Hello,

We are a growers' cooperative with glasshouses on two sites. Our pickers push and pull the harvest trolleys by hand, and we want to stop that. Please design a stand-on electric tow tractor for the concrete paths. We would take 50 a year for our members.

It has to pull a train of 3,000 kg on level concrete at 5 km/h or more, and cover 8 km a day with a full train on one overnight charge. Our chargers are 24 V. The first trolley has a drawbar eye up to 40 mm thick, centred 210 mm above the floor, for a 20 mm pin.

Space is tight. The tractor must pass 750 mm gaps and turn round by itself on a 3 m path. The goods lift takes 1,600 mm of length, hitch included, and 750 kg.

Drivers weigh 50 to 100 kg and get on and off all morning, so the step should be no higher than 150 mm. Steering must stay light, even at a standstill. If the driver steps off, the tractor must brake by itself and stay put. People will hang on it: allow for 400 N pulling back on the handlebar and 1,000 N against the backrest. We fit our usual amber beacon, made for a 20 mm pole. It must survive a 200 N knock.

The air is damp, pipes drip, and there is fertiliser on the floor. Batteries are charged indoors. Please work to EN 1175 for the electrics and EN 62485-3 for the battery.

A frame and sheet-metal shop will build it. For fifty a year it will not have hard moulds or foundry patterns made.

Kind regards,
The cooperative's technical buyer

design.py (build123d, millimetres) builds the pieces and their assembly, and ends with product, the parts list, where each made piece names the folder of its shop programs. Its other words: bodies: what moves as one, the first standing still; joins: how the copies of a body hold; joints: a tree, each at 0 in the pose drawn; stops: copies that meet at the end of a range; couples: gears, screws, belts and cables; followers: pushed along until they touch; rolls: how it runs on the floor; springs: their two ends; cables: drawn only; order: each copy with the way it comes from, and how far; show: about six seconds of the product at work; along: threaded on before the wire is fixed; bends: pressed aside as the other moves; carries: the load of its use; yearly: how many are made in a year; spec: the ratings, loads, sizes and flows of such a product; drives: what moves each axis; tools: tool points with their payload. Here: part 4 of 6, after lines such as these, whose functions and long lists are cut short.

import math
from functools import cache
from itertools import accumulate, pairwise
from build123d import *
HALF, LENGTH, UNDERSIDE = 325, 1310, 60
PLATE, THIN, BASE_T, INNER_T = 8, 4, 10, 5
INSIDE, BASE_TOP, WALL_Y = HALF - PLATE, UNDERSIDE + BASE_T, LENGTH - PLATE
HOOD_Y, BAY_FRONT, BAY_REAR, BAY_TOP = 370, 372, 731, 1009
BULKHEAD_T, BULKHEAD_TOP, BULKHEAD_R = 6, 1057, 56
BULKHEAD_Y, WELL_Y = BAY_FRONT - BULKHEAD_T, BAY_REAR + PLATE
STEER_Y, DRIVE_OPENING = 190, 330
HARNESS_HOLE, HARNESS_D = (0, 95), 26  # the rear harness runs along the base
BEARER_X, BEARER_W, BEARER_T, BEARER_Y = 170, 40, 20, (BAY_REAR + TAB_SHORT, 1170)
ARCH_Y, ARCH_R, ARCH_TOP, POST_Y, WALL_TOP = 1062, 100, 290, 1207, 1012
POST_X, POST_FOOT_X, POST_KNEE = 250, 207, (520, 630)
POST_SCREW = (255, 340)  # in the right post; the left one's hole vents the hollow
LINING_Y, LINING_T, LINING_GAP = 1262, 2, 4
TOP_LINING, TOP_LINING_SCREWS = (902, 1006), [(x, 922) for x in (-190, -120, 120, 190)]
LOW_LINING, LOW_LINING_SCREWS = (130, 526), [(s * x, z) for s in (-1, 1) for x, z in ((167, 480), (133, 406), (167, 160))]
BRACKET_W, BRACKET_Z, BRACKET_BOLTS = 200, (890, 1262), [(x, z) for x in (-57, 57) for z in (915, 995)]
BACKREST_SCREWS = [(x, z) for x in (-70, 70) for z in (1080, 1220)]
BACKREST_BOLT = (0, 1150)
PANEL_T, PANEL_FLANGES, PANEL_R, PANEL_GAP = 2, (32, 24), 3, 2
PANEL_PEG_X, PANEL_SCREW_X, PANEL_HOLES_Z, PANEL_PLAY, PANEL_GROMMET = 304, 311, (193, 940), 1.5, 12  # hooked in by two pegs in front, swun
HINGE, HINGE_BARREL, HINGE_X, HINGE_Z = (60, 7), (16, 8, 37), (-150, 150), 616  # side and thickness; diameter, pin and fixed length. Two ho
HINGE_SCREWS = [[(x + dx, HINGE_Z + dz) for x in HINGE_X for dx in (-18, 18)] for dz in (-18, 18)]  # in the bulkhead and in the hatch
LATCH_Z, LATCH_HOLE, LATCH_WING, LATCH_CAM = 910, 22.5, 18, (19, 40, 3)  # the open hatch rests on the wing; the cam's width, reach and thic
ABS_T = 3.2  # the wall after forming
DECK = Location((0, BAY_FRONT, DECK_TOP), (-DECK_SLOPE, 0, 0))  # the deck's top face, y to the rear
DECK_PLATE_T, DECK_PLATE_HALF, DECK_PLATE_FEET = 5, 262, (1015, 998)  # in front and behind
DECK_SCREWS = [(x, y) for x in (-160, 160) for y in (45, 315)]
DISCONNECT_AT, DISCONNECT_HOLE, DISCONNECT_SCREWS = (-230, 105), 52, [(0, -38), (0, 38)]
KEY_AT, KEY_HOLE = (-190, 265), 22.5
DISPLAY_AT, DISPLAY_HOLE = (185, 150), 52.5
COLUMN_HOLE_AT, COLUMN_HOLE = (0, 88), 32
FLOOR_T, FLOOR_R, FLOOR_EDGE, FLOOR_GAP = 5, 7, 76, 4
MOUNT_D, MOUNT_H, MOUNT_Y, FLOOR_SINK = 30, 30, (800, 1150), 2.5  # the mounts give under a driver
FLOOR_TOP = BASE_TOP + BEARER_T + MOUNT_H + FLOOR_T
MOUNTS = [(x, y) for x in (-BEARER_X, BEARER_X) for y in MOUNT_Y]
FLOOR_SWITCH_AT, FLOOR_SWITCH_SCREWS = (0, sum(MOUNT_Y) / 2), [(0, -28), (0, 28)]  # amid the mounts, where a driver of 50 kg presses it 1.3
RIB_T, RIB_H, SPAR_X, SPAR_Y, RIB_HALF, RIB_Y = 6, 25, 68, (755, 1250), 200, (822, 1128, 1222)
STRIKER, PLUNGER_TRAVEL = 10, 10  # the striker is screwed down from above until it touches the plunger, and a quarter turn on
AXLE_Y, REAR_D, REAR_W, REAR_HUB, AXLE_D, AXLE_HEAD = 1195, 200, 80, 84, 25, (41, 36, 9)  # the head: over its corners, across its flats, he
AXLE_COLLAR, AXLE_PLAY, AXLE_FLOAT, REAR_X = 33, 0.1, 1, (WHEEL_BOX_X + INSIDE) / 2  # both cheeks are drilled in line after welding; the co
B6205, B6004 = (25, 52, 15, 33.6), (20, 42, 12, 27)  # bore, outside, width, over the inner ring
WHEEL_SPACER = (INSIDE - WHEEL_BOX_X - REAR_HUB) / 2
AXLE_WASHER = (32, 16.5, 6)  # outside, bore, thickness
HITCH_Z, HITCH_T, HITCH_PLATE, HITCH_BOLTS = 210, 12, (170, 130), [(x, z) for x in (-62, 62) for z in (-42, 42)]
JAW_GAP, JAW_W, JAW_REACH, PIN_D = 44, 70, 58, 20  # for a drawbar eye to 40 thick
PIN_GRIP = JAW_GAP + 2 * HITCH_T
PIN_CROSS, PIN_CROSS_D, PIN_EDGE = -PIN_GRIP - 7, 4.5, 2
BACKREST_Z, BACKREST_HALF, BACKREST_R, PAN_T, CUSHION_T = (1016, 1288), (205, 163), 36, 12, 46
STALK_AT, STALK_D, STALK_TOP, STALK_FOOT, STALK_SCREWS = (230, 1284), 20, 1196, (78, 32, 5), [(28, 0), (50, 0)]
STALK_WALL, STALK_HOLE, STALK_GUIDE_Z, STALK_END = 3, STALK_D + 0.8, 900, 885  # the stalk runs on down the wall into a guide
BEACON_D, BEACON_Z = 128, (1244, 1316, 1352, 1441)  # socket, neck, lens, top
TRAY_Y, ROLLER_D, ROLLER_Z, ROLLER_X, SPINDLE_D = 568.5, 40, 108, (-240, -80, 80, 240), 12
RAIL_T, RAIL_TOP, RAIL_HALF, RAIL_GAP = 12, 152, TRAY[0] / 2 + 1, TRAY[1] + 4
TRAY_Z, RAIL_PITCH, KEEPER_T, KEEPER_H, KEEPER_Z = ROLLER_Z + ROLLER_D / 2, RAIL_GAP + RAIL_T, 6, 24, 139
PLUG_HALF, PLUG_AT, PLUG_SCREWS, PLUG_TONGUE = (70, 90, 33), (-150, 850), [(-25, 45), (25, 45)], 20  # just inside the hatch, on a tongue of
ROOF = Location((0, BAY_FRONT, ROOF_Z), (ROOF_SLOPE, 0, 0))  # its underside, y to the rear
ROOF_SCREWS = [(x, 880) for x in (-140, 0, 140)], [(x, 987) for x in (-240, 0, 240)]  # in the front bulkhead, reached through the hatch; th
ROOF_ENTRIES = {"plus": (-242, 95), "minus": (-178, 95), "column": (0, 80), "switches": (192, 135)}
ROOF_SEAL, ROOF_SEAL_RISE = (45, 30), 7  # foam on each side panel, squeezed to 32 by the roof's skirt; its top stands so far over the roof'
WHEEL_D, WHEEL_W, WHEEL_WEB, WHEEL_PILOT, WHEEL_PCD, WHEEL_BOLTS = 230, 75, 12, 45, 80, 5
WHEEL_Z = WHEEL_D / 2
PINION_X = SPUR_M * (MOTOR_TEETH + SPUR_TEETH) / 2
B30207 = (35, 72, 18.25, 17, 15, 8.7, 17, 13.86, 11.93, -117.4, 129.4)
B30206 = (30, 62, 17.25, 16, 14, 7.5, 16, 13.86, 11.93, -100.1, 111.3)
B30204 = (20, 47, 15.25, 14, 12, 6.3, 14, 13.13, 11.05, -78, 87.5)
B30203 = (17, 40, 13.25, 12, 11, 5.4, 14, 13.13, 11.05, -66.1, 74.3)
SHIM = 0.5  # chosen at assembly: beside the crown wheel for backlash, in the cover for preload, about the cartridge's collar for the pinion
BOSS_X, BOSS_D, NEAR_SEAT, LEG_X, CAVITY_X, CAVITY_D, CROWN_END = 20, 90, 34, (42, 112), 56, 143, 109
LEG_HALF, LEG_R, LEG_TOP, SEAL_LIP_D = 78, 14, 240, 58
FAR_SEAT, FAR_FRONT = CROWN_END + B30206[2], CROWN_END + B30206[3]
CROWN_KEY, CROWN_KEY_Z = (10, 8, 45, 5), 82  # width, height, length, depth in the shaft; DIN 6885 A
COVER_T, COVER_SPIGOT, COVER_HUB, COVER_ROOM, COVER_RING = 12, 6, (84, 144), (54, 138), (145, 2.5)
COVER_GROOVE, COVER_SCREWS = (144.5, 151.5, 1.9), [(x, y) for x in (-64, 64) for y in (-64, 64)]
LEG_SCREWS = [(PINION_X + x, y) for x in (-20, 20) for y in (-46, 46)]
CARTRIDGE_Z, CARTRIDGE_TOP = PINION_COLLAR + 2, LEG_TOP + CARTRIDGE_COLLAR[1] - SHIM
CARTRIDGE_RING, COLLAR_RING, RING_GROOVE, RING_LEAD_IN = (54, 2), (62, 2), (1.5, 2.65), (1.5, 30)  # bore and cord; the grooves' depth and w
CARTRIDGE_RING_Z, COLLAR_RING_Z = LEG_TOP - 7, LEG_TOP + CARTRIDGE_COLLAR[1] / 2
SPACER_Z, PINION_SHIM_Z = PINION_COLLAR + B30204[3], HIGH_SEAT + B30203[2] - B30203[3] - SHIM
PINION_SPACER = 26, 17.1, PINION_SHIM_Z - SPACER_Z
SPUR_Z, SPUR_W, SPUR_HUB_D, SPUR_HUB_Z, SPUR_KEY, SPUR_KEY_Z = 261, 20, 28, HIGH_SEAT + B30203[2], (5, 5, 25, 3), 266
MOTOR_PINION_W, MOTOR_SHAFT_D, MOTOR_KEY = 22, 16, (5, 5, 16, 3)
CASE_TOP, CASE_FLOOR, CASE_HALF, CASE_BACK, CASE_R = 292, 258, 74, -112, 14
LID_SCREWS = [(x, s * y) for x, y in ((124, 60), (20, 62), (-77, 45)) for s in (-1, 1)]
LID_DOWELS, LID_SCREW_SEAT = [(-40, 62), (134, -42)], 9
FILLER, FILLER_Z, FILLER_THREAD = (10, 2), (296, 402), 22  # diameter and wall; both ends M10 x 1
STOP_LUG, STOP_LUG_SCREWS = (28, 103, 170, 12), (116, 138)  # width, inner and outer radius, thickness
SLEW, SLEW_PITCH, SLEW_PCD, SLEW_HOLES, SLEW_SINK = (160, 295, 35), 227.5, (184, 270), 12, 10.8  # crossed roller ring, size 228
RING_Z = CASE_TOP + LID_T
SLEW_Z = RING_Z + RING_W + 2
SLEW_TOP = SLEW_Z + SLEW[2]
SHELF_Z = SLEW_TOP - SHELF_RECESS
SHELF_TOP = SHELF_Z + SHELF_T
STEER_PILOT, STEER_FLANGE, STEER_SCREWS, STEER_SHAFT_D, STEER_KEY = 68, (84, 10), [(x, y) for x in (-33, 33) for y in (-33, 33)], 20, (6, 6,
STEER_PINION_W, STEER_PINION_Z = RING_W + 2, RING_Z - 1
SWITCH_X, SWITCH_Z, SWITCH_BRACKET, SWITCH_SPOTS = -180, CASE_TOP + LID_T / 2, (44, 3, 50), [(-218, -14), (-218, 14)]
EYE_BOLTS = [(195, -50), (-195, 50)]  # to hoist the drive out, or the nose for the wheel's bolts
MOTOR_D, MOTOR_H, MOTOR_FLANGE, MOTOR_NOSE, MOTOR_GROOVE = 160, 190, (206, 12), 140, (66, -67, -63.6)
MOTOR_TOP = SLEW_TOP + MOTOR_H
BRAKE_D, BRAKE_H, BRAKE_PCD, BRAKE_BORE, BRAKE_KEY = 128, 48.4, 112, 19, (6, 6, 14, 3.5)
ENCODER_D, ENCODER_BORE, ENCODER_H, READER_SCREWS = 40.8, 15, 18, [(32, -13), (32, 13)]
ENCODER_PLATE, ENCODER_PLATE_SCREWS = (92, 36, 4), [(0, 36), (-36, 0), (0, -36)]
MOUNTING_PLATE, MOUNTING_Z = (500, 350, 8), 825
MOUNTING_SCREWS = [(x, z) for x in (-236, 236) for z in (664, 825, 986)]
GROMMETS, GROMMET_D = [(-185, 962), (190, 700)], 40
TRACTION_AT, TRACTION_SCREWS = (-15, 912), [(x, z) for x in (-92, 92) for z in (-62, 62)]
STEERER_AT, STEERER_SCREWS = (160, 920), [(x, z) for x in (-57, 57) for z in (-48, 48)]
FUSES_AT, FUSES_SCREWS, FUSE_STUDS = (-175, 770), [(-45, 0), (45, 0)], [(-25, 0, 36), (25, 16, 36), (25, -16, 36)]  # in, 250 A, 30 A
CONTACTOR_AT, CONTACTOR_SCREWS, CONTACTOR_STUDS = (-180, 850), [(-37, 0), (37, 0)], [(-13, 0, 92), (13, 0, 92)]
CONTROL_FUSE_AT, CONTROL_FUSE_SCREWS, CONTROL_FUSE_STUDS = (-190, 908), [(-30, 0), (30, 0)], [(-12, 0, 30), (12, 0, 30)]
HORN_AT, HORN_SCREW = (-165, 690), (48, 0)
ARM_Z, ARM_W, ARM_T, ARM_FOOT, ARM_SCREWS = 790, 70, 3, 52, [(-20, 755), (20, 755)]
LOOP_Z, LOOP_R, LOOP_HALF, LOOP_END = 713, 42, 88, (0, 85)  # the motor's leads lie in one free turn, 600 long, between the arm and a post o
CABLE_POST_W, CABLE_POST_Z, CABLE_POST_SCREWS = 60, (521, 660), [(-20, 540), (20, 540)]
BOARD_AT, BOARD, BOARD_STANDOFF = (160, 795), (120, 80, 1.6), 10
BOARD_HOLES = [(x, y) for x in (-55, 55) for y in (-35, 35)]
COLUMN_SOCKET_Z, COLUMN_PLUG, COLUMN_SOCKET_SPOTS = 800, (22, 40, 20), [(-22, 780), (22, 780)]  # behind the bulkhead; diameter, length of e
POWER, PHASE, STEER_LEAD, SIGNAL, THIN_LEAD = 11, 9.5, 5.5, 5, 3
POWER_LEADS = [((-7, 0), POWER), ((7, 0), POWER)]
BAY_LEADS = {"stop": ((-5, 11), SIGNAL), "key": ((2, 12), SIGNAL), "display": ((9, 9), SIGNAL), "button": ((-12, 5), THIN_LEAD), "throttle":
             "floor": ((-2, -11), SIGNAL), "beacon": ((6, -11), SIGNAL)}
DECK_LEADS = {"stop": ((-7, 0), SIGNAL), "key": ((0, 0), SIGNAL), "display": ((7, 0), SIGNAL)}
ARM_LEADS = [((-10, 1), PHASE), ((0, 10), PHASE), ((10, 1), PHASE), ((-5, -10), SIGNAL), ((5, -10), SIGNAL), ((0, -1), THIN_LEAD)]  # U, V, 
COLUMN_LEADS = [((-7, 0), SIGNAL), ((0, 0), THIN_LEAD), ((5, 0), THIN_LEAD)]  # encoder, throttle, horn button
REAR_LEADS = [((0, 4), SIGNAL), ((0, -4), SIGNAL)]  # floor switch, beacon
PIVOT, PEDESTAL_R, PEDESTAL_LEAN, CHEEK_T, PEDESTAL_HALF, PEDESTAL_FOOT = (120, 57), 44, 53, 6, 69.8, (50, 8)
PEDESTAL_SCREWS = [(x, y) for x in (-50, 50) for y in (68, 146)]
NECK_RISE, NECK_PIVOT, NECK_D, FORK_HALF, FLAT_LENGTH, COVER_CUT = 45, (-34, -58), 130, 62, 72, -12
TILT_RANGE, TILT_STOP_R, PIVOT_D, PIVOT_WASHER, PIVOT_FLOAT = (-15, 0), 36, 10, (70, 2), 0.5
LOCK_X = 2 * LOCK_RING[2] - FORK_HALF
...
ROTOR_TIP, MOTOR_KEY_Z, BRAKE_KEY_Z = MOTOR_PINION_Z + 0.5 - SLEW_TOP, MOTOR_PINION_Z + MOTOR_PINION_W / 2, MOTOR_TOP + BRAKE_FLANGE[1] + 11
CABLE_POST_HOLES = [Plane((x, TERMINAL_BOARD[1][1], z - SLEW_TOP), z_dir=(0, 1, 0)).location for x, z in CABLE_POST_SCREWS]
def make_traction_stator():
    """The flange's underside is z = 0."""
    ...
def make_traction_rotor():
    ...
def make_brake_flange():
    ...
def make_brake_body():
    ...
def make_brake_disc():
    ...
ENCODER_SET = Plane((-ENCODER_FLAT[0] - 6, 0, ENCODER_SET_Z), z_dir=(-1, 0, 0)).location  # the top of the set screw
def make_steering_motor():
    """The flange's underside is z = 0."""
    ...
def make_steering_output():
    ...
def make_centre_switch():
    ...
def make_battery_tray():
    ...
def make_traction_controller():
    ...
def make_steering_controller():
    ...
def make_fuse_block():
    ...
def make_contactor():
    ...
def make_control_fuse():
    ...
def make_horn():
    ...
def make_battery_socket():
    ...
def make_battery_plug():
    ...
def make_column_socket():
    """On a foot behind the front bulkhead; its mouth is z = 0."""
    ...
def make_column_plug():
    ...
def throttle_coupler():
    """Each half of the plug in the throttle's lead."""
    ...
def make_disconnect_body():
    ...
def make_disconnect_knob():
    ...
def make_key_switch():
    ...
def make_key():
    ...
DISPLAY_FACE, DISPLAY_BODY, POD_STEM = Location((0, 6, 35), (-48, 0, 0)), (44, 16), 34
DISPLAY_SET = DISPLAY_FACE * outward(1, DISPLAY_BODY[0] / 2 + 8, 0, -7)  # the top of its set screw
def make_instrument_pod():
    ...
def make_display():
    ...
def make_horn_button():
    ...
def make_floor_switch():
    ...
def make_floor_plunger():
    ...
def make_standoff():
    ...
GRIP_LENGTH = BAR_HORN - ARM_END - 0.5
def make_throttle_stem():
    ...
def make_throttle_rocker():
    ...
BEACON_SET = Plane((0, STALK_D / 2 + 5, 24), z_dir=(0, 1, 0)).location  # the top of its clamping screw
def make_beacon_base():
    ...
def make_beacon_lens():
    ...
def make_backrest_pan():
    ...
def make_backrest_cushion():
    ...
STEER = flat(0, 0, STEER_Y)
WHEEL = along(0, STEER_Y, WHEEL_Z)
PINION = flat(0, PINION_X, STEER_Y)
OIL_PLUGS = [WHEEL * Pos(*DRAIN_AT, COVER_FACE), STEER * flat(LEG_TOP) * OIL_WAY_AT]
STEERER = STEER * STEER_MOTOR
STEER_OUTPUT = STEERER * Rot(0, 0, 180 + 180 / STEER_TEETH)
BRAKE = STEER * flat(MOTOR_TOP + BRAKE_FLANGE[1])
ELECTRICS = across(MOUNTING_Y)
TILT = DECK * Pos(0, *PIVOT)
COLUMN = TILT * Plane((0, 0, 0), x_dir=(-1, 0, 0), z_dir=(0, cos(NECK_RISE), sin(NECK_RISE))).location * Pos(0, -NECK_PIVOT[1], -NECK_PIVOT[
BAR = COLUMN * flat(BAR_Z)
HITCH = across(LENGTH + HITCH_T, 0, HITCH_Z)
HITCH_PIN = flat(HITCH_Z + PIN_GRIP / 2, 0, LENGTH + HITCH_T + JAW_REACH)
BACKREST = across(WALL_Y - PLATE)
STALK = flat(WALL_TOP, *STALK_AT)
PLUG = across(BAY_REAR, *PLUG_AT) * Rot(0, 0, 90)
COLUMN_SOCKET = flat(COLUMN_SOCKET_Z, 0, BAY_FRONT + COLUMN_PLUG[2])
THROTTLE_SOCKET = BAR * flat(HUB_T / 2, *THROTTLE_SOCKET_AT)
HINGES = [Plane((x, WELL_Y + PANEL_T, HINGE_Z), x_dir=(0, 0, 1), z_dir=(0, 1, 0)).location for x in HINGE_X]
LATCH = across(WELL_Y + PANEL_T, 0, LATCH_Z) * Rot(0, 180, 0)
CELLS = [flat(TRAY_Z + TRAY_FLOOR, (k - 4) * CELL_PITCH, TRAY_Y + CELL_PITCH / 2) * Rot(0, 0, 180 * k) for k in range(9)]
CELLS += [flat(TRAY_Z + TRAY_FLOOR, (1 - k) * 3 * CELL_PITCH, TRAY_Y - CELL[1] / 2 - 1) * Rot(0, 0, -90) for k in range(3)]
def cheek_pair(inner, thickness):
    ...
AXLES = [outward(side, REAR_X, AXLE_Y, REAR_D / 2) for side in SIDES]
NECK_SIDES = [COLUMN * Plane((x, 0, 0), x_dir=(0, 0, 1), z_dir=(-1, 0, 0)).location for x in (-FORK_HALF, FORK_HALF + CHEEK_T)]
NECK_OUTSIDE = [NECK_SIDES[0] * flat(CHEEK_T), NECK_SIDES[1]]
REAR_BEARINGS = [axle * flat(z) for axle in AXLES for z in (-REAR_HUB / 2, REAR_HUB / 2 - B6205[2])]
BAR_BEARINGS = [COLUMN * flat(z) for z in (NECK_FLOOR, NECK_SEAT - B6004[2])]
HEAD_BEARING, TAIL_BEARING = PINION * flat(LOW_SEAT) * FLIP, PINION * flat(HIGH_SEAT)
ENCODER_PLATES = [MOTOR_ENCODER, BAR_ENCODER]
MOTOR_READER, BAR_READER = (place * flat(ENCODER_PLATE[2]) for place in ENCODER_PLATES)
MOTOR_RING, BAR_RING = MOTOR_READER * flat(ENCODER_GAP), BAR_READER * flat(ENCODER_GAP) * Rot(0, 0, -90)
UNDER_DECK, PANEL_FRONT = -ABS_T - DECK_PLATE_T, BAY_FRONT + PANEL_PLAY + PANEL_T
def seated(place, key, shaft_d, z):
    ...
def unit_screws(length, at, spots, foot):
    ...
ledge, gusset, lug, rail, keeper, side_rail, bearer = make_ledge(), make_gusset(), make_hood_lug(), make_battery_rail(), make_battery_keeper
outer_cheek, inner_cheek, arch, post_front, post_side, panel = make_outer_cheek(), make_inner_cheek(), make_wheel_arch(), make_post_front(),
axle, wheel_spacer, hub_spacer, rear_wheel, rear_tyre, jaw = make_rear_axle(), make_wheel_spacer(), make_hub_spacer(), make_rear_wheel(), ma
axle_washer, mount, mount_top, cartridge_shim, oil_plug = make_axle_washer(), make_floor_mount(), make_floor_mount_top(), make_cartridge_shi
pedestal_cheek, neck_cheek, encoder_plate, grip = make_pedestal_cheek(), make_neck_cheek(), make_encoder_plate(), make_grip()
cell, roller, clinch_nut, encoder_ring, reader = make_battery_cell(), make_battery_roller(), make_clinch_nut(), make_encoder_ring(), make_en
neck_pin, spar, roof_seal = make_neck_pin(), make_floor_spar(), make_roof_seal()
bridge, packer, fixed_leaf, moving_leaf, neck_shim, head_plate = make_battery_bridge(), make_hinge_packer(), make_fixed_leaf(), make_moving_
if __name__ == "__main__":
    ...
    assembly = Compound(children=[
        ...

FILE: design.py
        across(LINING_Y) * make_top_lining(),  # Top lining-1
        across(LINING_Y) * make_low_lining(),  # Low lining-1
        *spread(button_screw(5, 8), across(LINING_Y), TOP_LINING_SCREWS + LOW_LINING_SCREWS, LINING_T),  # Lining screw
        across(POST_Y, -POST_SCREW[0], POST_SCREW[1]) * button_screw(5, 8),  # Post screw-1
        across(BAY_FRONT, *GROMMETS[0]) * grommet(GROMMET_D, BULKHEAD_T, POWER_LEADS),  # Power grommet-1
        across(BAY_FRONT, *GROMMETS[1]) * grommet(GROMMET_D, BULKHEAD_T, BAY_LEADS.values()),  # Signal grommet-1
        *[across(y + RAIL_T / 2, *HARNESS_HOLE) * grommet(HARNESS_D, RAIL_T, REAR_LEADS) for y in RAIL_Y],  # Rail grommet
        across(WELL_Y, *HARNESS_HOLE) * grommet(HARNESS_D, PLATE, REAR_LEADS),  # Rear grommet-1
        across(LINING_Y + INNER_T, *HARNESS_HOLE) * grommet(HARNESS_D, INNER_T, REAR_LEADS[1:]),  # Wall grommet-1

        *[place * rear_wheel for place in AXLES],  # Rear wheel
        *[place * rear_tyre for place in AXLES],  # Rear tyre
        *[place * ball_outer(B6205) for place in REAR_BEARINGS],  # Wheel bearing outer ring
        *[place * ball_inner(B6205) for place in REAR_BEARINGS],  # Wheel bearing inner ring
        *[place * flat(B6205[2] - REAR_HUB / 2) * hub_spacer for place in AXLES],  # Hub spacer
        *[place * flat(-REAR_HUB / 2 - WHEEL_SPACER) * wheel_spacer for place in AXLES],  # Wheel spacer
        *[place * flat(HALF - REAR_X) * axle for place in AXLES],  # Rear axle
        *[place * flat(POST_FOOT_X - REAR_X) * FLIP * axle_washer for place in AXLES],  # Axle washer
        *[place * flat(POST_FOOT_X - REAR_X - AXLE_WASHER[2]) * FLIP * lock_nut(16, 24, 14.8) for place in AXLES],  # Axle nut
        *spread(mount, flat(BASE_TOP + BEARER_T), MOUNTS),  # Floor mount
        *spread(mount_top, flat(BASE_TOP + BEARER_T), MOUNTS),  # Floor mount top
        flat(FLOOR_TOP) * make_floor_plate(),  # Floor plate-1
        *[along(side * SPAR_X - RIB_T / 2, 0, FLOOR_TOP - FLOOR_T) * spar for side in SIDES],  # Floor spar
        *spread(make_floor_rib(), flat(FLOOR_TOP - FLOOR_T, 0, RIB_T / 2), [(0, y) for y in RIB_Y], 0, across(0)),  # Floor rib
        *spread(button_screw(8, 14), flat(FLOOR_TOP), MOUNTS),  # Floor screw
        flat(FLOOR_TOP, *FLOOR_SWITCH_AT) * set_screw(5, STRIKER),  # Floor striker-1
        flat(BASE_TOP, *FLOOR_SWITCH_AT) * make_floor_switch(),  # Floor switch-1
        flat(BASE_TOP, *FLOOR_SWITCH_AT) * make_floor_plunger(),  # Floor plunger-1
        *spread(cap_screw(5, 16), flat(BASE_TOP, *FLOOR_SWITCH_AT), FLOOR_SWITCH_SCREWS, 6),  # Floor switch screw
        HITCH * make_hitch_plate(),  # Hitch plate-1
        *[flat(HITCH_Z + z, 0, LENGTH + HITCH_T) * jaw for z in (-PIN_GRIP / 2, JAW_GAP / 2)],  # Hitch jaw
        *spread(hexagon_bolt(12, 40, 18, 7.5), HITCH, HITCH_BOLTS, 0, FLIP),  # Hitch bolt
        *spread(lock_nut(12, 18, 10.8), HITCH, HITCH_BOLTS, HITCH_T + PLATE),  # Hitch nut
        HITCH_PIN * make_hitch_pin(),  # Hitch pin-1
        HITCH_PIN * flat(PIN_CROSS) * make_r_clip(),  # Hitch clip-1
        across(WALL_Y) * make_backrest_bracket(),  # Backrest bracket-1
        *spread(button_screw(8, 16), across(LENGTH), BRACKET_BOLTS, 0, FLIP),  # Bracket screw
        BACKREST * make_backrest_pan(),  # Backrest pan-1
        BACKREST * flat(PAN_T) * make_backrest_cushion(),  # Backrest cushion-1
        *spread(button_screw(8, 16), across(WALL_Y), BACKREST_SCREWS, 0, FLIP),  # Backrest screw
        across(WALL_Y, *BACKREST_BOLT) * FLIP * ring(24, 8.4, 2),  # Backrest washer-1
        across(WALL_Y + 2, *BACKREST_BOLT) * FLIP * hexagon_bolt(8, 20, 13, 5.3),  # Backrest bolt-1
        flat(STALK_END, *STALK_AT) * stepped(-2, (STALK_D - 1, 0), (STALK_D - 2 * STALK_WALL + 0.4, 12), bore=SIGNAL),  # Stalk grommet-1
        STALK * make_stalk_foot(),  # Stalk foot-1
        flat(STALK_END, *STALK_AT) * make_stalk(),  # Stalk-1
        *spread(button_screw(5, 10), STALK, STALK_SCREWS, STALK_FOOT[2]),  # Stalk screw
        flat(STALK_TOP, *STALK_AT) * make_beacon_spigot(),  # Beacon spigot-1
        flat(BEACON_Z[0], *STALK_AT) * make_beacon_base(),  # Beacon base-1
        flat(BEACON_Z[0], *STALK_AT) * BEACON_SET * set_screw(4, 5),  # Beacon screw-1
        flat(BEACON_Z[2], *STALK_AT) * make_beacon_lens(),  # Beacon lens-1

        WHEEL * make_gearbox_leg(),  # Gearbox leg-1
        WHEEL * flat(BOSS_X + 0.5) * make_shaft_seal(),  # Shaft seal-1
        WHEEL * flat(NEAR_SEAT + B30207[2]) * ring(45, B30207[0] + 0.1, SHIM),  # Near shim-1
        WHEEL * flat(NEAR_SEAT) * taper_outer(B30207),  # Near bearing outer ring-1
        WHEEL * flat(NEAR_SEAT) * taper_inner(B30207),  # Near bearing inner ring-1
        WHEEL * make_wheel_shaft(),  # Wheel shaft-1
        seated(WHEEL, CROWN_KEY, B30207[0], CROWN_KEY_Z),  # Crown key-1
        WHEEL * flat(PINION_X) * make_crown_wheel(),  # Crown wheel-1
        WHEEL * flat(FAR_SEAT) * FLIP * taper_outer(B30206),  # Far bearing outer ring-1
        WHEEL * flat(FAR_SEAT) * FLIP * taper_inner(B30206),  # Far bearing inner ring-1
        WHEEL * flat(FAR_SEAT) * ring(B30206[1] - 0.2, 50, SHIM),  # Far shim-1
        WHEEL * flat(FAR_FRONT) * ring(37, 13, 3),  # Shaft washer-1
        WHEEL * flat(FAR_FRONT + 3) * hexagon_bolt(12, 25, 18, 7.5),  # Shaft bolt-1
        WHEEL * make_gearbox_cover(),  # Gearbox cover-1
        WHEEL * flat(LEG_X[1] + COVER_GROOVE[2] / 2) * o_ring(*COVER_RING),  # Cover seal-1
        *spread(cap_screw(8, 25), WHEEL, COVER_SCREWS, COVER_FACE),  # Cover screw
        *[place * ring(15.5, 12.2, 1.5) for place in OIL_PLUGS],  # Plug washer
        *[place * flat(1.5) * oil_plug for place in OIL_PLUGS],  # Oil plug
        WHEEL * make_drive_wheel(),  # Drive wheel-1
        WHEEL * make_drive_tyre(),  # Drive tyre-1
        *spread(hexagon_bolt(10, 25, 16, 6.4), WHEEL, round_about(WHEEL_PCD, WHEEL_BOLTS), -WHEEL_WEB, FLIP),  # Wheel bolt
        PINION * flat(CARTRIDGE_Z) * make_bearing_cartridge(),  # Bearing cartridge-1
        *[PINION * flat(z) * cartridge_shim for z in (LEG_TOP, CARTRIDGE_TOP)],  # Cartridge shim
        PINION * flat(CARTRIDGE_RING_Z) * o_ring(*CARTRIDGE_RING),  # Cartridge seal-1
        PINION * flat(COLLAR_RING_Z) * o_ring(*COLLAR_RING),  # Collar seal-1
        HEAD_BEARING * taper_outer(B30204),  # Pinion head bearing outer ring-1
        HEAD_BEARING * taper_inner(B30204),  # Pinion head bearing inner ring-1
        TAIL_BEARING * taper_outer(B30203),  # Pinion tail bearing outer ring-1
        TAIL_BEARING * taper_inner(B30203),  # Pinion tail bearing inner ring-1
        PINION * flat(WHEEL_Z) * make_bevel_pinion(),  # Bevel pinion-1
        PINION * flat(SPACER_Z) * make_pinion_spacer(),  # Pinion spacer-1
        PINION * flat(PINION_SHIM_Z) * ring(24, PINION_SPACER[1], SHIM),  # Preload shim-1
        seated(PINION, SPUR_KEY, B30203[0], SPUR_KEY_Z),  # Spur key-1
        PINION * flat(SPUR_Z) * make_spur_wheel(),  # Spur wheel-1
        PINION * flat(SPUR_Z + SPUR_W) * nut(16, 24, 8),  # Pinion nut-1
        STEER * flat(LEG_TOP) * make_gear_case(),  # Gear case-1
        *spread(cap_screw(10, 25), STEER, LEG_SCREWS, LEG_TOP + LEG_SCREW_SEAT),  # Leg screw
        *spread(stepped(0, (8, 24), edge=0.8), STEER, LID_DOWELS, CASE_TOP - DOWEL_DEPTH),  # Lid dowel
        STEER * flat(CASE_TOP) * make_gearbox_lid(),  # Gearbox lid-1
        *spread(cap_screw(8, 25), STEER, LID_SCREWS, CASE_TOP + LID_SCREW_SEAT),  # Lid screw
        STEER * flat(CASE_TOP - STOP_LUG[3]) * make_stop_lug(),  # Stop lug-1
        *spread(cap_screw(8, 25), STEER, STOP_LUG_SPOTS, CASE_TOP - STOP_LUG[3], FLIP),  # Stop lug screw
        STEER * flat(RING_Z) * make_ring_gear(),  # Ring gear-1
        STEER * flat(SLEW_Z) * make_slewing_outer_ring(),  # Slewing outer ring-1
        STEER * flat(SLEW_Z) * make_slewing_inner_ring(),  # Slewing inner ring-1
        *spread(cap_screw(10, 65), STEER, RING_BOLTS, SLEW_TOP - SLEW_SINK),  # Inner ring screw
        *spread(cap_screw(10, 35), STEER, SLEW_OUTER, SLEW_Z + SLEW_SINK, FLIP),  # Outer ring screw
        STEER * flat(SHELF_Z) * make_drive_plate(),  # Drive plate-1
        *spread(cap_screw(12, 35), STEER, SHELF_BOLTS, SHELF_TOP),  # Drive plate screw
        *spread(make_eye_bolt(), STEER, EYE_BOLTS, SHELF_TOP),  # Eye bolt
        STEER * flat(SLEW_TOP) * make_traction_stator(),  # Traction stator-1
        STEER * flat(SLEW_TOP) * make_traction_rotor(),  # Traction rotor-1
        STEER * flat(SLEW_TOP + (MOTOR_GROOVE[1] + MOTOR_GROOVE[2]) / 2) * o_ring(65.5, 2.5),  # Motor seal-1
        *spread(cap_screw(10, 90), STEER, MOTOR_BOLTS, SLEW_TOP + MOTOR_FLANGE[1]),  # Motor screw
        STEER * flat(FILLER_Z[0], *FILLER_AT) * make_filler_tube(),  # Filler tube-1
        STEER * flat(SLEW_TOP + MOTOR_FLANGE[1], *FILLER_AT) * nut(10, 16, 5),  # Filler nut-1
        STEER * flat(FILLER_Z[1] - BREATHER_THREAD, *FILLER_AT) * make_breather(),  # Breather-1
        STEER * flat(CABLE_POST_Z[1]) * make_cable_post(),  # Cable post-1
        *[STEER * flat(SLEW_TOP) * place * flat(ARM_T) * cap_screw(6, 12) for place in CABLE_POST_HOLES],  # Cable post screw
        seated(STEER, MOTOR_KEY, MOTOR_SHAFT_D, MOTOR_KEY_Z),  # Motor key-1
        STEER * flat(MOTOR_PINION_Z) * make_motor_pinion(),  # Motor pinion-1
        STEER * flat(MOTOR_PINION_Z) * FLIP * ring(20, 6.4, 1.5),  # Motor pinion washer-1
        STEER * flat(MOTOR_PINION_Z - 1.5) * FLIP * cap_screw(6, 16),  # Motor pinion screw-1
        seated(STEER, BRAKE_KEY, BRAKE_BORE, BRAKE_KEY_Z),  # Brake key-1
        STEER * flat(MOTOR_TOP) * make_brake_flange(),  # Brake flange-1
        BRAKE * make_brake_body(),  # Brake body-1
        BRAKE * make_brake_disc(),  # Brake disc-1
        *spread(cap_screw(6, 70), BRAKE, BRAKE_SCREWS, BRAKE_H),  # Brake screw
        *[place * encoder_plate for place in ENCODER_PLATES],  # Encoder plate
        *[copy for place in ENCODER_PLATES for copy in spread(cap_screw(4, 12), place, ENCODER_PLATE_SCREWS, ENCODER_PLATE[2])],  # Encoder plate screw
        MOTOR_RING * encoder_ring,  # Motor encoder ring-1
        MOTOR_READER * reader,  # Motor encoder reader-1
        *[place * ENCODER_SET * set_screw(4, 6) for place in (MOTOR_RING, BAR_RING)],  # Encoder set screw
        *[copy for place in (MOTOR_READER, BAR_READER) for copy in spread(cap_screw(3, 10), place, READER_SCREWS, 6.5)],  # Reader screw
        STEERER * flat(SHELF_TOP) * make_steering_motor(),  # Steering motor-1
        STEER_OUTPUT * flat(SHELF_TOP) * make_steering_output(),  # Steering output-1
        *spread(cap_screw(6, 25), STEERER, STEER_SCREWS, SHELF_TOP + STEER_FLANGE[1]),  # Steering motor screw
        seated(STEER_OUTPUT, STEER_KEY, STEER_SHAFT_D, STEER_PINION_Z + STEER_PINION_W / 2),  # Steering key-1
        STEER_OUTPUT * flat(STEER_PINION_Z) * make_steering_pinion(),  # Steering pinion-1
        STEERER * flat(STEER_PINION_Z) * FLIP * ring(24, 8.4, 2),  # Steering pinion washer-1
        STEERER * flat(STEER_PINION_Z - 2) * FLIP * cap_screw(8, 20),  # Steering pinion screw-1
        STEER * flat(SHELF_Z) * make_switch_bracket(),  # Switch bracket-1
        *spread(cap_screw(6, 16), STEER, SWITCH_SPOTS, SHELF_Z - SWITCH_BRACKET[1], FLIP),  # Switch bracket screw
        along(SWITCH_X, STEER_Y, SWITCH_Z) * make_centre_switch(),  # Centre switch-1
        *[along(x, STEER_Y, SWITCH_Z) * nut(12, 17, 4) for x in (SWITCH_X, SWITCH_X - SWITCH_BRACKET[1] - 4)],  # Centre switch nut

        ELECTRICS * flat(-MOUNTING_PLATE[2]) * make_mounting_plate(),  # Mounting plate-1
        *spread(cap_screw(6, 14), ELECTRICS, MOUNTING_SCREWS),  # Mounting screw
        ELECTRICS * Pos(*TRACTION_AT) * make_traction_controller(),  # Traction controller-1
        ELECTRICS * Pos(*STEERER_AT) * make_steering_controller(),  # Steering controller-1
        *unit_screws(16, TRACTION_AT, TRACTION_SCREWS, 10) + unit_screws(16, STEERER_AT, STEERER_SCREWS, 10),  # Controller screw
        ELECTRICS * Pos(*FUSES_AT) * make_fuse_block(),  # Fuse block-1
        ELECTRICS * Pos(*CONTACTOR_AT) * make_contactor(),  # Contactor-1
        ELECTRICS * Pos(*CONTROL_FUSE_AT) * make_control_fuse(),  # Control fuse-1
        *unit_screws(12, FUSES_AT, FUSES_SCREWS, 6) + unit_screws(12, CONTACTOR_AT, CONTACTOR_SCREWS, 6) + unit_screws(12, CONTROL_FUSE_AT, CONTROL_FUSE_SCREWS, 6),  # Switchgear screw
        ELECTRICS * Pos(*HORN_AT) * make_horn(),  # Horn-1
        *unit_screws(10, HORN_AT, [HORN_SCREW], 4),  # Horn screw
        flat(ARM_Z, 0, MOUNTING_Y) * make_cable_arm(),  # Cable arm-1
        *unit_screws(10, (0, 0), ARM_SCREWS, ARM_T),  # Cable arm screw
        *[STEER * place * flat(-ARM_T) * grommet(GROMMET_D, ARM_T, ARM_LEADS) for place in (flat(ARM_Z), flat(CABLE_POST_Z[1], *LOOP_END))],  # Arm grommet
        *spread(make_standoff(), ELECTRICS * Pos(*BOARD_AT), BOARD_HOLES),  # Standoff
        ELECTRICS * Pos(*BOARD_AT, BOARD_STANDOFF) * make_interface_board(),  # Interface board-1
        *spread(cap_screw(3, 6), ELECTRICS * Pos(*BOARD_AT), BOARD_HOLES, BOARD_STANDOFF + BOARD[2]),  # Board screw
        *[across(TRAY_Y, x, ROLLER_Z) * roller for x in ROLLER_X],  # Battery roller
        flat(TRAY_Z, 0, TRAY_Y) * make_battery_tray(),  # Battery tray-1
        *[place * cell for place in CELLS],  # Battery cell
        *[outward(side, RAIL_HALF, TRAY_Y, KEEPER_Z) * keeper for side in SIDES],  # Battery keeper
        *[outward(side, RAIL_HALF + KEEPER_T, y, KEEPER_Z) * button_screw(6, 16) for side in SIDES for y in RAIL_Y],  # Keeper screw
        PLUG * make_battery_socket(),  # Battery socket-1
        PLUG * make_battery_plug(),  # Battery plug-1
        *spread(cap_screw(6, 40), PLUG, PLUG_SCREWS, PLUG_HALF[2]),  # Socket screw
        COLUMN_SOCKET * make_column_socket(),  # Column socket-1
        COLUMN_SOCKET * make_column_plug(),  # Column plug-1
        *spread(cap_screw(6, 12), across(BAY_FRONT + 4), COLUMN_SOCKET_SPOTS, 0, FLIP),  # Column socket screw
        ROOF * make_bay_roof(),  # Bay roof-1
        *spread(button_screw(6, 8), across(BAY_FRONT + PANEL_T), ROOF_SCREWS[0], 0, FLIP),  # Roof front screw
        *spread(clinch_nut, across(BAY_REAR - PANEL_T), ROOF_SCREWS[1]),  # Roof nut
        *spread(button_screw(6, 16), across(WELL_Y), ROOF_SCREWS[1], 0, FLIP),  # Roof rear screw
        *spread(grommet(HARNESS_D, PANEL_T, [((0, 0), POWER)]), ROOF, [ROOF_ENTRIES["plus"], ROOF_ENTRIES["minus"]]),  # Roof power grommet
        ROOF * Pos(*ROOF_ENTRIES["column"]) * grommet(HARNESS_D, PANEL_T, COLUMN_LEADS),  # Roof column grommet-1

        ROOF * Pos(*ROOF_ENTRIES["switches"]) * grommet(HARNESS_D, PANEL_T, DECK_LEADS.values()),  # Roof switch grommet-1

        Location() * make_hood(),  # Hood-1
        *[place * ring(18, 6.4, 1.6) for place in HOOD_SCREWS],  # Hood washer
        *[place * flat(1.6) * cap_screw(6, 12) for place in HOOD_SCREWS],  # Hood screw
        *[flat(PANEL_Z, side * HALF, BAY_REAR - PANEL_HALF) * Rot(0, 90 - 90 * side, 0) * panel for side in SIDES],  # Side panel
        *spread(clinch_nut, across(PANEL_FRONT), PANEL_PEGS, 0, FLIP) + spread(clinch_nut, across(BAY_REAR - PANEL_T), PANEL_SCREWS),  # Panel nut
        *spread(button_screw(6, 16), across(PANEL_FRONT + 4), PANEL_PEGS, 0, FLIP) + spread(button_screw(6, 16), across(WELL_Y), PANEL_SCREWS, 0, FLIP),  # Panel screw
        *spread(grommet(PANEL_GROMMET, BULKHEAD_T, [((0, 0), 6)], 1.2), across(BAY_FRONT), PANEL_PEGS),  # Panel grommet
        *[place * roof_seal for place in cheek_pair(HALF - PANEL_T - ROOF_SEAL[0], ROOF_SEAL[0])],  # Roof seal
        across(WELL_Y + PANEL_T) * make_battery_hatch(),  # Battery hatch-1
        *[place * flat(-PANEL_T) * packer for place in HINGES],  # Hinge packer
        *[place * fixed_leaf for place in HINGES],  # Hinge fixed leaf
        *[place * moving_leaf for place in HINGES],  # Hinge moving leaf
        *spread(sunk_screw(20), across(WELL_Y + PANEL_T + HINGE[1]), HINGE_SCREWS[0] + HINGE_SCREWS[1], 0, FLIP),  # Hatch screw
        *spread(lock_nut(6, 10, 5.2), across(WELL_Y), HINGE_SCREWS[1]),  # Hatch nut
        LATCH * make_latch_body(),  # Latch body-1
        LATCH * make_latch_wing(),  # Latch wing-1
        LATCH * flat(-PANEL_T) * FLIP * nut(22, 27, 5),  # Latch nut-1
        LATCH * flat(-LATCH_GRIP - LATCH_CAM[2]) * make_latch_cam(),  # Latch cam-1
        LATCH * flat(-LATCH_GRIP - LATCH_CAM[2]) * FLIP * button_screw(5, 10),  # Latch screw-1
        Location() * make_deck(),  # Deck-1
        *spread(button_screw(5, 10), DECK, DECK_SCREWS),  # Deck screw
        DECK * Pos(*DISCONNECT_AT) * make_disconnect_body(),  # Disconnect body-1
        DECK * Pos(*DISCONNECT_AT) * make_disconnect_knob(),  # Disconnect knob-1
        *spread(cap_screw(5, 16), DECK * Pos(*DISCONNECT_AT), DISCONNECT_SCREWS, 8),  # Disconnect screw
        DECK * Pos(*KEY_AT) * make_key_switch(),  # Key switch-1
        DECK * Pos(*KEY_AT) * make_key(),  # Key-1
        DECK * Pos(*KEY_AT, UNDER_DECK) * FLIP * nut(22, 27, 5),  # Key switch nut-1
        DECK * Pos(*DISPLAY_AT) * make_instrument_pod(),  # Instrument pod-1
        DECK * Pos(*DISPLAY_AT) * DISPLAY_FACE * make_display(),  # Display-1
        DECK * Pos(*DISPLAY_AT) * DISPLAY_SET * set_screw(4, 8),  # Display screw-1
        DECK * Pos(*DISPLAY_AT, UNDER_DECK) * FLIP * ring(64, 52, 10),  # Pod nut-1

        *spread(make_pedestal_spacer(), DECK, PEDESTAL_SCREWS, -ABS_T),  # Pedestal spacer
        DECK * Pos(*COLUMN_HOLE_AT, UNDER_DECK) * grommet(HARNESS_D, DECK_PLATE_T, COLUMN_LEADS),  # Deck grommet-1
        DECK * make_pedestal_foot(),  # Pedestal foot-1
        *[DECK * place * pedestal_cheek for place in cheek_pair(PEDESTAL_HALF, CHEEK_T)],  # Pedestal cheek
        DECK * Location((0, PEDESTAL_TOE, 0), (PEDESTAL_LEAN, 0, 0)) * flat(-CHEEK_T) * make_pedestal_front(),  # Pedestal front-1
        *spread(cap_screw(8, 16), DECK, PEDESTAL_SCREWS, UNDER_DECK, FLIP),  # Pedestal screw
        *[place * neck_cheek for place in NECK_SIDES],  # Neck cheek
        COLUMN * Location((0, COVER_CUT, 0), (90, 0, 0)) * make_neck_web(),  # Neck web-1
        TILT * outward(-1, FORK_HALF + CHEEK_T + (WASHER_ROOM - PIVOT_WASHER[1]) / 2) * make_friction_washer(),  # Friction washer-1
        *[TILT * place * lock_ring() for place in (along(-FORK_HALF), along(LOCK_X) * FLIP)],  # Lock ring
        TILT * along(LOCK_X) * make_pressure_plate(),  # Pressure plate-1
        TILT * along(LOCK_X + CHEEK_T) * nut(PIVOT_D, 16, 8.4),  # Pivot nut-1
        TILT * outward(1, PEDESTAL_HALF + CHEEK_T + PIVOT_FLOAT + 2) * hexagon_bolt(PIVOT_D, 180, 16, 6.4),  # Pivot bolt-1
        TILT * outward(1, PEDESTAL_HALF + CHEEK_T + PIVOT_FLOAT) * ring(20, 10.5, 2),  # Pivot washer-1
        TILT * outward(-1, PEDESTAL_HALF + CHEEK_T) * ring(20, 10.5, 2),  # Knob washer-1
        TILT * outward(-1, PEDESTAL_HALF + CHEEK_T + 2) * make_star_knob(),  # Tilt knob-1
        NECK_OUTSIDE[0] * Pos(*TILT_STOP) * cap_screw(6, 8),  # Tilt stop screw-1
        COLUMN * make_neck(),  # Neck-1
        *[place * flat(z) * neck_shim for place, z in zip(NECK_SIDES, (-SHIM, CHEEK_T))],  # Neck shim
        *[place * Pos(*spot) * turn * button_screw(6, 16) for place, turn in zip(NECK_OUTSIDE, (Location(), FLIP)) for spot in NECK_SCREWS],  # Neck screw
        *[place * Pos(*spot) * turn * neck_pin for place, turn in zip(NECK_OUTSIDE, (Location(), FLIP)) for spot in NECK_PINS],  # Neck pin
        COLUMN * flat(-NECK_COVER_T) * make_neck_cover(),  # Neck cover-1
        *spread(button_screw(5, 12), COLUMN, NECK_COVER_SCREWS, -NECK_COVER_T, FLIP),  # Neck cover screw
        *[place * ball_outer(B6004) for place in BAR_BEARINGS],  # Handlebar bearing outer ring
        *[place * ball_inner(B6004) for place in BAR_BEARINGS],  # Handlebar bearing inner ring
        COLUMN * flat(NECK_FLOOR + B6004[2]) * make_bearing_spacer(),  # Bearing spacer-1
        COLUMN * Pos(0, BAR_STOP[0], NECK_END - STOP_PIN[1]) * stepped(0, (BAR_STOP[1] + 0.015, STOP_PIN[0]), edge=0.8),  # Stop pin-1
        COLUMN * make_handlebar_shaft(),  # Handlebar shaft-1
        COLUMN * flat(DRAG_Z) * make_drag_disc(),  # Drag disc-1
        *spread(make_drag_spring(), COLUMN, DRAG_SPOTS, NECK_END - DRAG_SEAT[1]),  # Drag spring
        COLUMN * flat((DRAG_GROOVE[1] + DRAG_GROOVE[2]) / 2) * o_ring(25, 3),  # Friction ring-1
        COLUMN * flat(NECK_FLOOR - 1.2) * make_circlip(),  # Circlip-1
        BAR_RING * encoder_ring,  # Handlebar encoder ring-1
        BAR_READER * reader,  # Handlebar encoder reader-1
        COLUMN * flat(HUB_Z) * make_handlebar_hub(),  # Handlebar hub-1
        BAR * make_handlebar_tube(),  # Handlebar tube-1
        BAR * flat(BAR_D / 2 - BAR_WALL - 0.5, *WIRE_HOLE_AT) * grommet(BAR_WIRE_HOLE[0], BAR_WALL + 0.5, [((0, 0), 5)], 0.8),  # Handlebar grommet-1
        *spread(cap_screw(5, 12), BAR, HUB_SCREWS, HUB_T / 2),  # Hub screw
        BAR * make_head_front(),  # Head front-1
        BAR * make_head_rear(),  # Head rear-1
        *[BAR * head_side(side) * head_plate for side in SIDES],  # Head plate
        THROTTLE_SOCKET * throttle_coupler(),  # Throttle socket-1
        THROTTLE_SOCKET * Rot(0, 0, 180) * throttle_coupler(),  # Throttle plug-1
        *spread(stepped(-8, (5, 0), bore=4, edge=0), BAR, HEAD_SCREWS, -HUB_T / 2),  # Head insert
        *spread(cap_screw(4, 20), BAR, HEAD_SCREWS, HEAD_SCREW_SEAT),  # Head screw
        BAR * Pos(*HORN_BUTTON_AT, HEAD_HALF) * make_horn_button(),  # Horn button-1
        BAR * Pos(*HORN_BUTTON_AT, HEAD_HALF - HEAD_WALL) * FLIP * nut(16, 19, 3),  # Horn button nut-1
        *[BAR * horn(BAR_HORN - GRIP_LENGTH, side) * grip for side in SIDES],  # Grip
        BAR * horn(BAR_HORN, -1) * make_grip_cap(),  # Grip cap-1
        BAR * horn(BAR_HORN, 1) * make_throttle_stem(),  # Throttle stem-1
        BAR * horn(BAR_HORN, 1) * make_throttle_rocker(),  # Throttle rocker-1
    ])


# ======== The product

GREY, BLACK, ZINC, BRIGHT = "#3a434a paint", "#17181a plastic", "zinc steel", "bright steel"
S235, C45, TOUGH, CASE_STEEL = "mild steel S235", "steel C45", "alloy steel 42CrMo4", "case-hardening steel 16MnCr5"
SHEET_ALLOY, BAR_ALLOY = "aluminium 5052-H32", "aluminium 6061-T6"
FRAME_PLATES = ["Base plate", "Skirt", "Rub strip", "Front bulkhead", "Rear bulkhead", "Ledge", "Gusset", "Hood lug", "Battery rail", "Deck plate", "Side rail", "Floor bearer",
                "Outer cheek", "Inner cheek", "Wheel arch", "Post front", "Post side", "Rear wall", "Inner wall", "Stalk guide", "Wall cap", "Gutter", "Battery bridge", "Floor stop"]
MADE = [
    (S235, GREY, [*FRAME_PLATES, "Side panel", "Battery hatch", "Bay roof", "Backrest bracket", "Hitch plate", "Hitch jaw", "Drive plate", "Pedestal foot", "Pedestal cheek", "Pedestal front", "Neck cheek", "Neck web"]),
    (S235, "#17181a paint", ["Top lining", "Low lining", "Stalk", "Stalk foot", "Neck cover", "Handlebar tube", "Handlebar hub"]),
    (S235, ZINC, ["Battery keeper", "Stop lug", "Switch bracket", "Cable arm", "Wheel spacer", "Hub spacer", "Pressure plate", "Pedestal spacer", "Cable post", "Hinge packer", "Filler tube"]),
    (S235, BRIGHT, ["Cartridge shim", "Neck shim"]),
    (C45, ZINC, ["Axle washer", "Hitch pin"]),
    (C45, "blackened steel", ["Rear axle"]),
    (C45, BRIGHT, ["Bearing cartridge", "Gearbox lid", "Handlebar shaft", "Pinion spacer"]),
    (TOUGH, BRIGHT, ["Wheel shaft", "Ring gear"]),
    (TOUGH, ZINC, ["Beacon spigot"]),
    (CASE_STEEL, BRIGHT, ["Spur wheel", "Motor pinion", "Steering pinion"]),
    ("cast iron", "#5b6066 paint", ["Gearbox leg", "Gearbox cover", "Gear case"]),
    (SHEET_ALLOY, "aluminium", ["Floor plate", "Floor spar", "Floor rib", "Mounting plate", "Encoder plate", "Head plate"]),
    (BAR_ALLOY, "aluminium", ["Bearing spacer", "Grip cap"]),
    (BAR_ALLOY, GREY, ["Neck"]),
    ("ABS", "#d8161a plastic", ["Hood"]),
    ("ABS", "#3a434a plastic", ["Deck"]),
    ("ASA", BLACK, ["Head front", "Head rear"]),
    ("rubber NBR", "black rubber", ["Friction washer"]),
    ("acetal (POM)", BLACK, ["Drag disc"]),
    ("spring steel", BRIGHT, ["Drag spring"]),
    ("FR4", "green", ["Interface board"]),
]
STANDARD = {
    "ISO7380 M5x8": ["Lining screw", "Post screw"], "ISO7380 M5x10": ["Stalk screw", "Deck screw", "Latch screw"], "ISO7380 M5x12": ["Neck cover screw"], "ISO10642 M6x20": ["Hatch screw"],
    "ISO7380 M6x8": ["Roof front screw"], "ISO7380 M6x16": ["Keeper screw", "Panel screw", "Neck screw", "Roof rear screw"], "ISO7380 M8x16": ["Bracket screw", "Backrest screw"], "ISO7380 M8x14": ["Floor screw"],
    "ISO4762 M3x6": ["Board screw"], "ISO4762 M3x10": ["Reader screw"], "ISO4762 M4x12": ["Encoder plate screw"], "ISO4762 M4x20": ["Head screw"],
    "ISO4762 M5x12": ["Hub screw"], "ISO4762 M5x16": ["Floor switch screw", "Disconnect screw"], "ISO4762 M6x40": ["Socket screw"], "ISO4762 M6x8": ["Tilt stop screw"],
    "ISO4762 M6x10": ["Horn screw", "Cable arm screw"], "ISO4762 M6x12": ["Switchgear screw", "Hood screw", "Cable post screw", "Column socket screw"], "ISO4762 M6x16": ["Switch bracket screw", "Controller screw"],
    "ISO4762 M6x25": ["Steering motor screw"], "ISO4762 M6x70": ["Brake screw"], "ISO4762 M6x14": ["Mounting screw"], "ISO4762 M8x16": ["Pedestal screw"], "ISO4762 M8x20": ["Steering pinion screw"],
    "ISO4762 M8x25": ["Cover screw", "Lid screw", "Stop lug screw"], "ISO4762 M10x25": ["Leg screw"], "ISO4762 M10x35": ["Outer ring screw"], "ISO4762 M10x65": ["Inner ring screw"],
    "ISO4762 M10x90": ["Motor screw"], "ISO4762 M12x35": ["Drive plate screw"], "ISO4017 M8x20": ["Backrest bolt"], "ISO4017 M10x25": ["Wheel bolt"], "ISO4017 M12x25": ["Shaft bolt"], "ISO4017 M12x40": ["Hitch bolt"],
    "ISO7040 M6": ["Hatch nut"], "ISO4017 M10x180": ["Pivot bolt"], "ISO4032 M10": ["Pivot nut"], "ISO7040 M12": ["Hitch nut"], "ISO10511 M16x1.5": ["Axle nut"], "ISO4035 M10x1": ["Filler nut"],
    "ISO4026 M4x6": ["Encoder set screw"], "ISO4026 M4x5": ["Beacon screw"], "ISO4026 M4x8": ["Display screw"], "ISO7089 M10": ["Knob washer", "Pivot washer"],
    "ISO2338 8x24": ["Lid dowel"], "CLINCH M6": ["Panel nut", "Roof nut"], "INSERT M4x8": ["Head insert"],
    "BEARING 6205": ["Wheel bearing outer ring", "Wheel bearing inner ring"], "BEARING 6004": ["Handlebar bearing outer ring", "Handlebar bearing inner ring"],
    "ORING 145x2.5": ["Cover seal"], "ORING 54x2": ["Cartridge seal"], "ORING 62x2": ["Collar seal"], "ORING 65.5x2.5": ["Motor seal"], "ORING 25x3": ["Friction ring"],
}


def point(place, x=0, y=0, z=0):
    return [round(value, 3) for value in (place * Pos(x, y, z)).position]


def bought(what, material, finish, grams, *threads, **more):
    return {"bought": what, "material": material, "finish": finish, "grams": grams, **({"threads": list(threads)} if threads else {}), **more}


def thread(male, d, start, end, at=(0, 0), pitch=None):
    return {"male": male, "d": d, "pitch": pitch or PITCH[d], "from": [*at, start], "to": [*at, end]}


def radial_thread(d, place, depth):
    return {**thread(False, d, 0, 0), "from": point(place), "to": point(place, z=-depth)}


def taper_pair(name, what, outer, inner):
    return {f"{name} bearing {part} ring": bought(f"taper roller bearing {what}", "bearing steel 100Cr6", "ground steel", grams) for part, grams in (("outer", outer), ("inner", inner))}


def bought_key(key):
    return bought(f"parallel key DIN6885 A {key[0]} x {key[1]} x {key[2]}, steel C45", C45, BRIGHT, round(0.0075 * math.prod(key[:3]), 1))


TRACTION = "AC traction motor 24 V 2 kW, 8 N m at 2400 rpm, 21 N m peak, with shaft seal and thermistor"
STEERING = "planetary gear motor 24 V 250 W 50:1, 34 N m at 60 rpm, 61 N m peak, with encoder"
BEVELS, SLEWING = "10:51, module 2.75, face 23, spiral teeth at 35 degrees, case hardened and lapped as a pair", "bolted crossed roller bearing 160 x 295 x 35, static 173 kN, both rings counterbored"
BRAKE_UNIT, ENCODER = "spring-applied motor brake 16 N m, 24 V 30 W, with steel friction flange and encoder seat", "two-channel magnetic encoder 5 V, ring with set screw, and reader, absolute"
DRIVE_WHEEL, REAR_WHEEL = "polyurethane drive wheel 230 x 75, 5 holes, 900 kg", "polyurethane wheel 200 x 80 for two 6205 bearings, 900 kg"
SEAT, BEACON, DISCONNECT = "upholstered backrest with side bolsters, five M8 inserts", "amber LED beacon 24 V 10 W for a 20 mm pole", "emergency disconnect switch 24 V 300 A, push to break, with a positively opened auxiliary contact 10 A"
KEY_SWITCH, THROTTLE = "key switch 24 V 10 A, off and on", "Hall thumb throttle 5 V, sprung to the middle, with a forward and a reverse contact that are both open there, six-core lead"
CONNECTOR, BUFFER, FLOOR_SWITCH = "battery connector 350 A, keyed for 24 V", "rubber-metal floor mount 30 x 30, 100 N/mm, with an M8 stud and a tapped top plate", "sealed plunger switch 24 V 3 A, closes at 1 mm, 10 mm travel"
TORQUE_HINGE, WING_LATCH = "torque hinge 60 x 60, 4 N m, countersunk for M6", "quarter-turn latch with wing knob, M22 body, detent at both ends"
COLUMN_COUPLER, THROTTLE_COUPLER = "sealed round connector, 16 poles, keyed, with a mounting foot", "latching wire-to-wire connector, 6 poles in two rows, keyed, with a self-adhesive foot"
UNITS = {
    **taper_pair("Near", "30207, 35 x 72 x 18.25", 106, 214), **taper_pair("Far", "30206, 30 x 62 x 17.25", 76, 154),
    **taper_pair("Pinion head", "30204, 20 x 47 x 15.25", 40, 82), **taper_pair("Pinion tail", "30203, 17 x 40 x 13.25", 25, 50),
    **{f"{name} key": bought_key(key) for name, key in (("Crown", CROWN_KEY), ("Spur", SPUR_KEY), ("Motor", MOTOR_KEY), ("Brake", BRAKE_KEY), ("Steering", STEER_KEY))},
    "Slewing outer ring": bought(SLEWING, "bearing steel", "ground steel", 6546),
    "Slewing inner ring": bought(SLEWING, "bearing steel", "ground steel", 4854),
    "Crown wheel": bought(f"crown wheel {BEVELS}", CASE_STEEL, BRIGHT, 1900),
    "Bevel pinion": bought(f"bevel pinion shaft {BEVELS}", CASE_STEEL, BRIGHT, 282, thread(True, 16, *PINION_THREAD, pitch=1.5)),
    "Pinion nut": bought("all-metal self-locking thin nut M16x1.5, class 05", "steel", ZINC, 20, thread(False, 16, 0, 8, pitch=1.5)),
    "Motor pinion screw": bought("self-locking socket cap screw M6 x 16, with a patch to DIN 267-28", "steel", ZINC, 5.7, thread(True, 6, 0, -16)),
    "Stop pin": bought("hardened dowel pin ISO 8734 12 m6 x 55", "bearing steel 100Cr6", "ground steel", 48),
    "Near shim": bought("shim ring DIN 988 35 x 45 x 0.5", "steel", BRIGHT, 2.4),
    "Preload shim": bought("shim ring DIN 988 17 x 24 x 0.5", "steel", BRIGHT, 0.9),
    "Far shim": bought("shim ring DIN 988 50 x 62 x 0.5", "steel", BRIGHT, 4.1),
    "Shaft seal": bought("rotary shaft seal 45 x 62 x 8, type AS, nbr", "rubber NBR", "black rubber", 25),
    "Oil plug": bought("screw plug DIN908 M12x1.5, steel, hexagon socket 6", S235, ZINC, 13.4, thread(True, 12, 0, -12, pitch=1.5)),
    "Plug washer": bought("flat sealing ring DIN 7603 12 x 15.5 x 1.5, copper, for M12", "copper, annealed", "copper", 0.96),
    "Breather": bought("gearbox breather cap M10x1 with dipstick", "brass", "brass", 27, thread(False, 10, 0, BREATHER_THREAD, pitch=1)),
    "Eye bolt": bought("lifting eye bolt DIN 580 M12, 340 kg", "steel C15E", ZINC, 163, thread(True, 12, 0, -20.5)),
    "Backrest washer": bought("large washer ISO 7093 M8, 24 x 2, black", "mild steel", "blackened steel", 6.2),
    "Shaft washer": bought("large washer ISO 7093 M12, 37 x 3", "mild steel", ZINC, 22),
    "Steering pinion washer": bought("large washer ISO 7093 M8, 24 x 2", "mild steel", ZINC, 6.2),
    "Hood washer": bought("large washer ISO 7093 M6, 18 x 1.6", "stainless steel", "stainless steel", 2.8),
    "Motor pinion washer": bought("large or penny washer M6, 20 x 1.5, zinc steel", "mild steel", ZINC, 3.3),
    "Traction stator": bought(TRACTION, "aluminium, electrical steel and copper", "#26282b paint", 12500, *(thread(False, 6, MOTOR_H, MOTOR_H - 16, at) for at in BRAKE_SCREWS),
                              *(radial_thread(6, place, 12) for place in CABLE_POST_HOLES)),
    "Traction rotor": bought(TRACTION, "electrical steel and aluminium", BRIGHT, 6500, thread(False, 6, ROTOR_TIP, ROTOR_TIP + 17)),
    "Brake body": bought(BRAKE_UNIT, S235, ZINC, 2344, *(thread(False, 4, BRAKE_H, BRAKE_H - 10, at) for at in ENCODER_PLATE_SCREWS)),
    "Brake flange": bought(BRAKE_UNIT, C45, BRIGHT, 700),
    "Brake disc": bought(BRAKE_UNIT, "steel hub, aluminium disc with linings", "black linings", 255),
    **{f"{name} encoder ring": bought(ENCODER, S235, "black magnetic rim on steel", 112, radial_thread(4, ENCODER_SET, 5.5)) for name in ("Motor", "Handlebar")},
    **{f"{name} encoder reader": bought(ENCODER, "zinc die casting", "zinc", 32) for name in ("Motor", "Handlebar")},
    "Steering motor": bought(STEERING, "steel and copper", "#26282b paint", 6200),
    "Steering output": bought(STEERING, "steel", BRIGHT, 290, thread(False, 8, STEER_PINION_Z + 0.5 - SHELF_TOP, STEER_PINION_Z + 22.5 - SHELF_TOP)),
    "Centre switch": bought("inductive proximity switch M12x1, flush, 24 V, range 4", "brass", "nickel", 30, thread(True, 12, -40, 10, pitch=1)),
    "Centre switch nut": bought("thin panel nut M12x1, hexagon 17, 4 thick, brass", "brass", "nickel", 4.5, thread(False, 12, 0, 4, pitch=1)),
    "Drive wheel": bought(DRIVE_WHEEL, "cast iron", "#26282b paint", 4700),
    "Drive tyre": bought(DRIVE_WHEEL, "polyurethane 93 Shore A", "#b8661e plastic", 1300),
    "Rear wheel": bought(REAR_WHEEL, "cast iron", "#26282b paint", 4300),
    "Rear tyre": bought(REAR_WHEEL, "polyurethane 93 Shore A", "#b8661e plastic", 1000),
    "Battery tray": bought("traction battery tray for twelve 3 PzS cells", "lined steel", "#26282b paint", 27000),
    "Battery cell": bought("lead traction cell 2 V 240 Ah, 3 PzS", "lead and acid in polypropylene", "#b9bcb8 plastic", 15200),
    "Battery roller": bought("steel conveyor roller 40 with 12 mm spindle, 160 kg", "steel", ZINC, 850),
    "Battery socket": bought(CONNECTOR, "polycarbonate", "#8a8d90 plastic", 370),
    "Battery plug": bought(CONNECTOR, "polycarbonate", "#8a8d90 plastic", 420),
    **{f"Column {half}": bought(COLUMN_COUPLER, "polyamide and brass", BLACK, grams) for half, grams in (("socket", 32), ("plug", 24))},
    **{f"Throttle {half}": bought(THROTTLE_COUPLER, "polyamide and brass", BLACK, 2.5) for half in ("socket", "plug")},
    "Traction controller": bought("AC traction controller 24 V 250 A with key input, precharge, contactor and brake outputs fed from the key input, two direction inputs, monitored 5 V throttle supply, CAN",
                                  "aluminium and plastic", BLACK, 2100),
    "Steering controller": bought("steering controller 24 V 40 A with key input, precharge, two position inputs and a safety contact, CAN", "aluminium and plastic", BLACK, 900),
    "Fuse block": bought("fuse block with strip fuses 250 A and 30 A", "glass-filled polyester", BLACK, 190),
    "Control fuse": bought("covered fuse holder with a 5 A blade fuse", "glass-filled polyester", BLACK, 35),
    "Contactor": bought("line contactor 24 V 300 A, coil 12 W", "steel, copper and plastic", BLACK, 750),
    "Horn": bought("disc horn 24 V 1.5 A", "steel", "#17181a paint", 230),
    "Standoff": bought("brass board pillar M3, 10 high, with stud", "brass", "brass", 2.2, thread(True, 3, 0, -6), thread(False, 3, BOARD_STANDOFF, BOARD_STANDOFF - 7)),
    "Floor mount": bought(BUFFER, "rubber NR", "black rubber", 38, thread(True, 8, 0, -BEARER_T)),
    "Floor mount top": bought(BUFFER, "mild steel", ZINC, 15, thread(False, 8, MOUNT_H, MOUNT_H - 10)),
    "Floor striker": bought("self-locking set screw M5 x 10, with a patch to DIN 267-28", "stainless steel", "stainless steel", 1.2, thread(True, 5, 0, -STRIKER)),
    "Floor switch": bought(FLOOR_SWITCH, "zinc die casting", BLACK, 128),
    "Floor plunger": bought(FLOOR_SWITCH, "POM", BLACK, 3),
    **{f"{name} grommet": bought(f"split cable entry with strain relief, {count}-way, {hole} mm hole, {wall} mm wall", "rubber", "black rubber", grams) for name, count, hole, wall, grams in (
        ("Power", 2, GROMMET_D, BULKHEAD_T, 14), ("Signal", len(BAY_LEADS), GROMMET_D, BULKHEAD_T, 15), ("Arm", 6, GROMMET_D, ARM_T, 9), ("Deck", 3, HARNESS_D, DECK_PLATE_T, 6),
        ("Rail", 2, HARNESS_D, RAIL_T, 10), ("Rear", 2, HARNESS_D, PLATE, 8), ("Wall", 1, HARNESS_D, INNER_T, 6),
        ("Roof power", 1, HARNESS_D, PANEL_T, 4), ("Roof column", 3, HARNESS_D, PANEL_T, 4), ("Roof switch", 3, HARNESS_D, PANEL_T, 4))},
    "Roof seal": bought("self-adhesive sealing strip 45 x 30, soft semi-closed EPDM foam, cut to length", "foam", "black rubber", 45),
    "Panel grommet": bought("rubber grommet 12 x 6 for a 6 mm wall", "rubber", "black rubber", 1),
    "Handlebar grommet": bought("rubber grommet 8 x 5 for a 2.5 mm wall", "rubber", "black rubber", 0.2),
    "Stalk grommet": bought("rubber cable plug for a 14 mm bore, 5 mm lead", "rubber", "black rubber", 2.5),
    **{f"Hinge {name} leaf": bought(TORQUE_HINGE, "zinc die-cast", "#17181a paint", grams) for name, grams in (("fixed", 125), ("moving", 83))},
    "Latch body": bought(WING_LATCH, "zinc die-cast", "#17181a paint", 30, thread(True, 22, 0, 0.2 - LATCH_GRIP, pitch=1.5)),
    "Latch wing": bought(WING_LATCH, "zinc die-cast", "#17181a paint", 34, thread(False, 5, -LATCH_GRIP - LATCH_CAM[2] + 0.2, 12 - LATCH_GRIP - LATCH_CAM[2])),
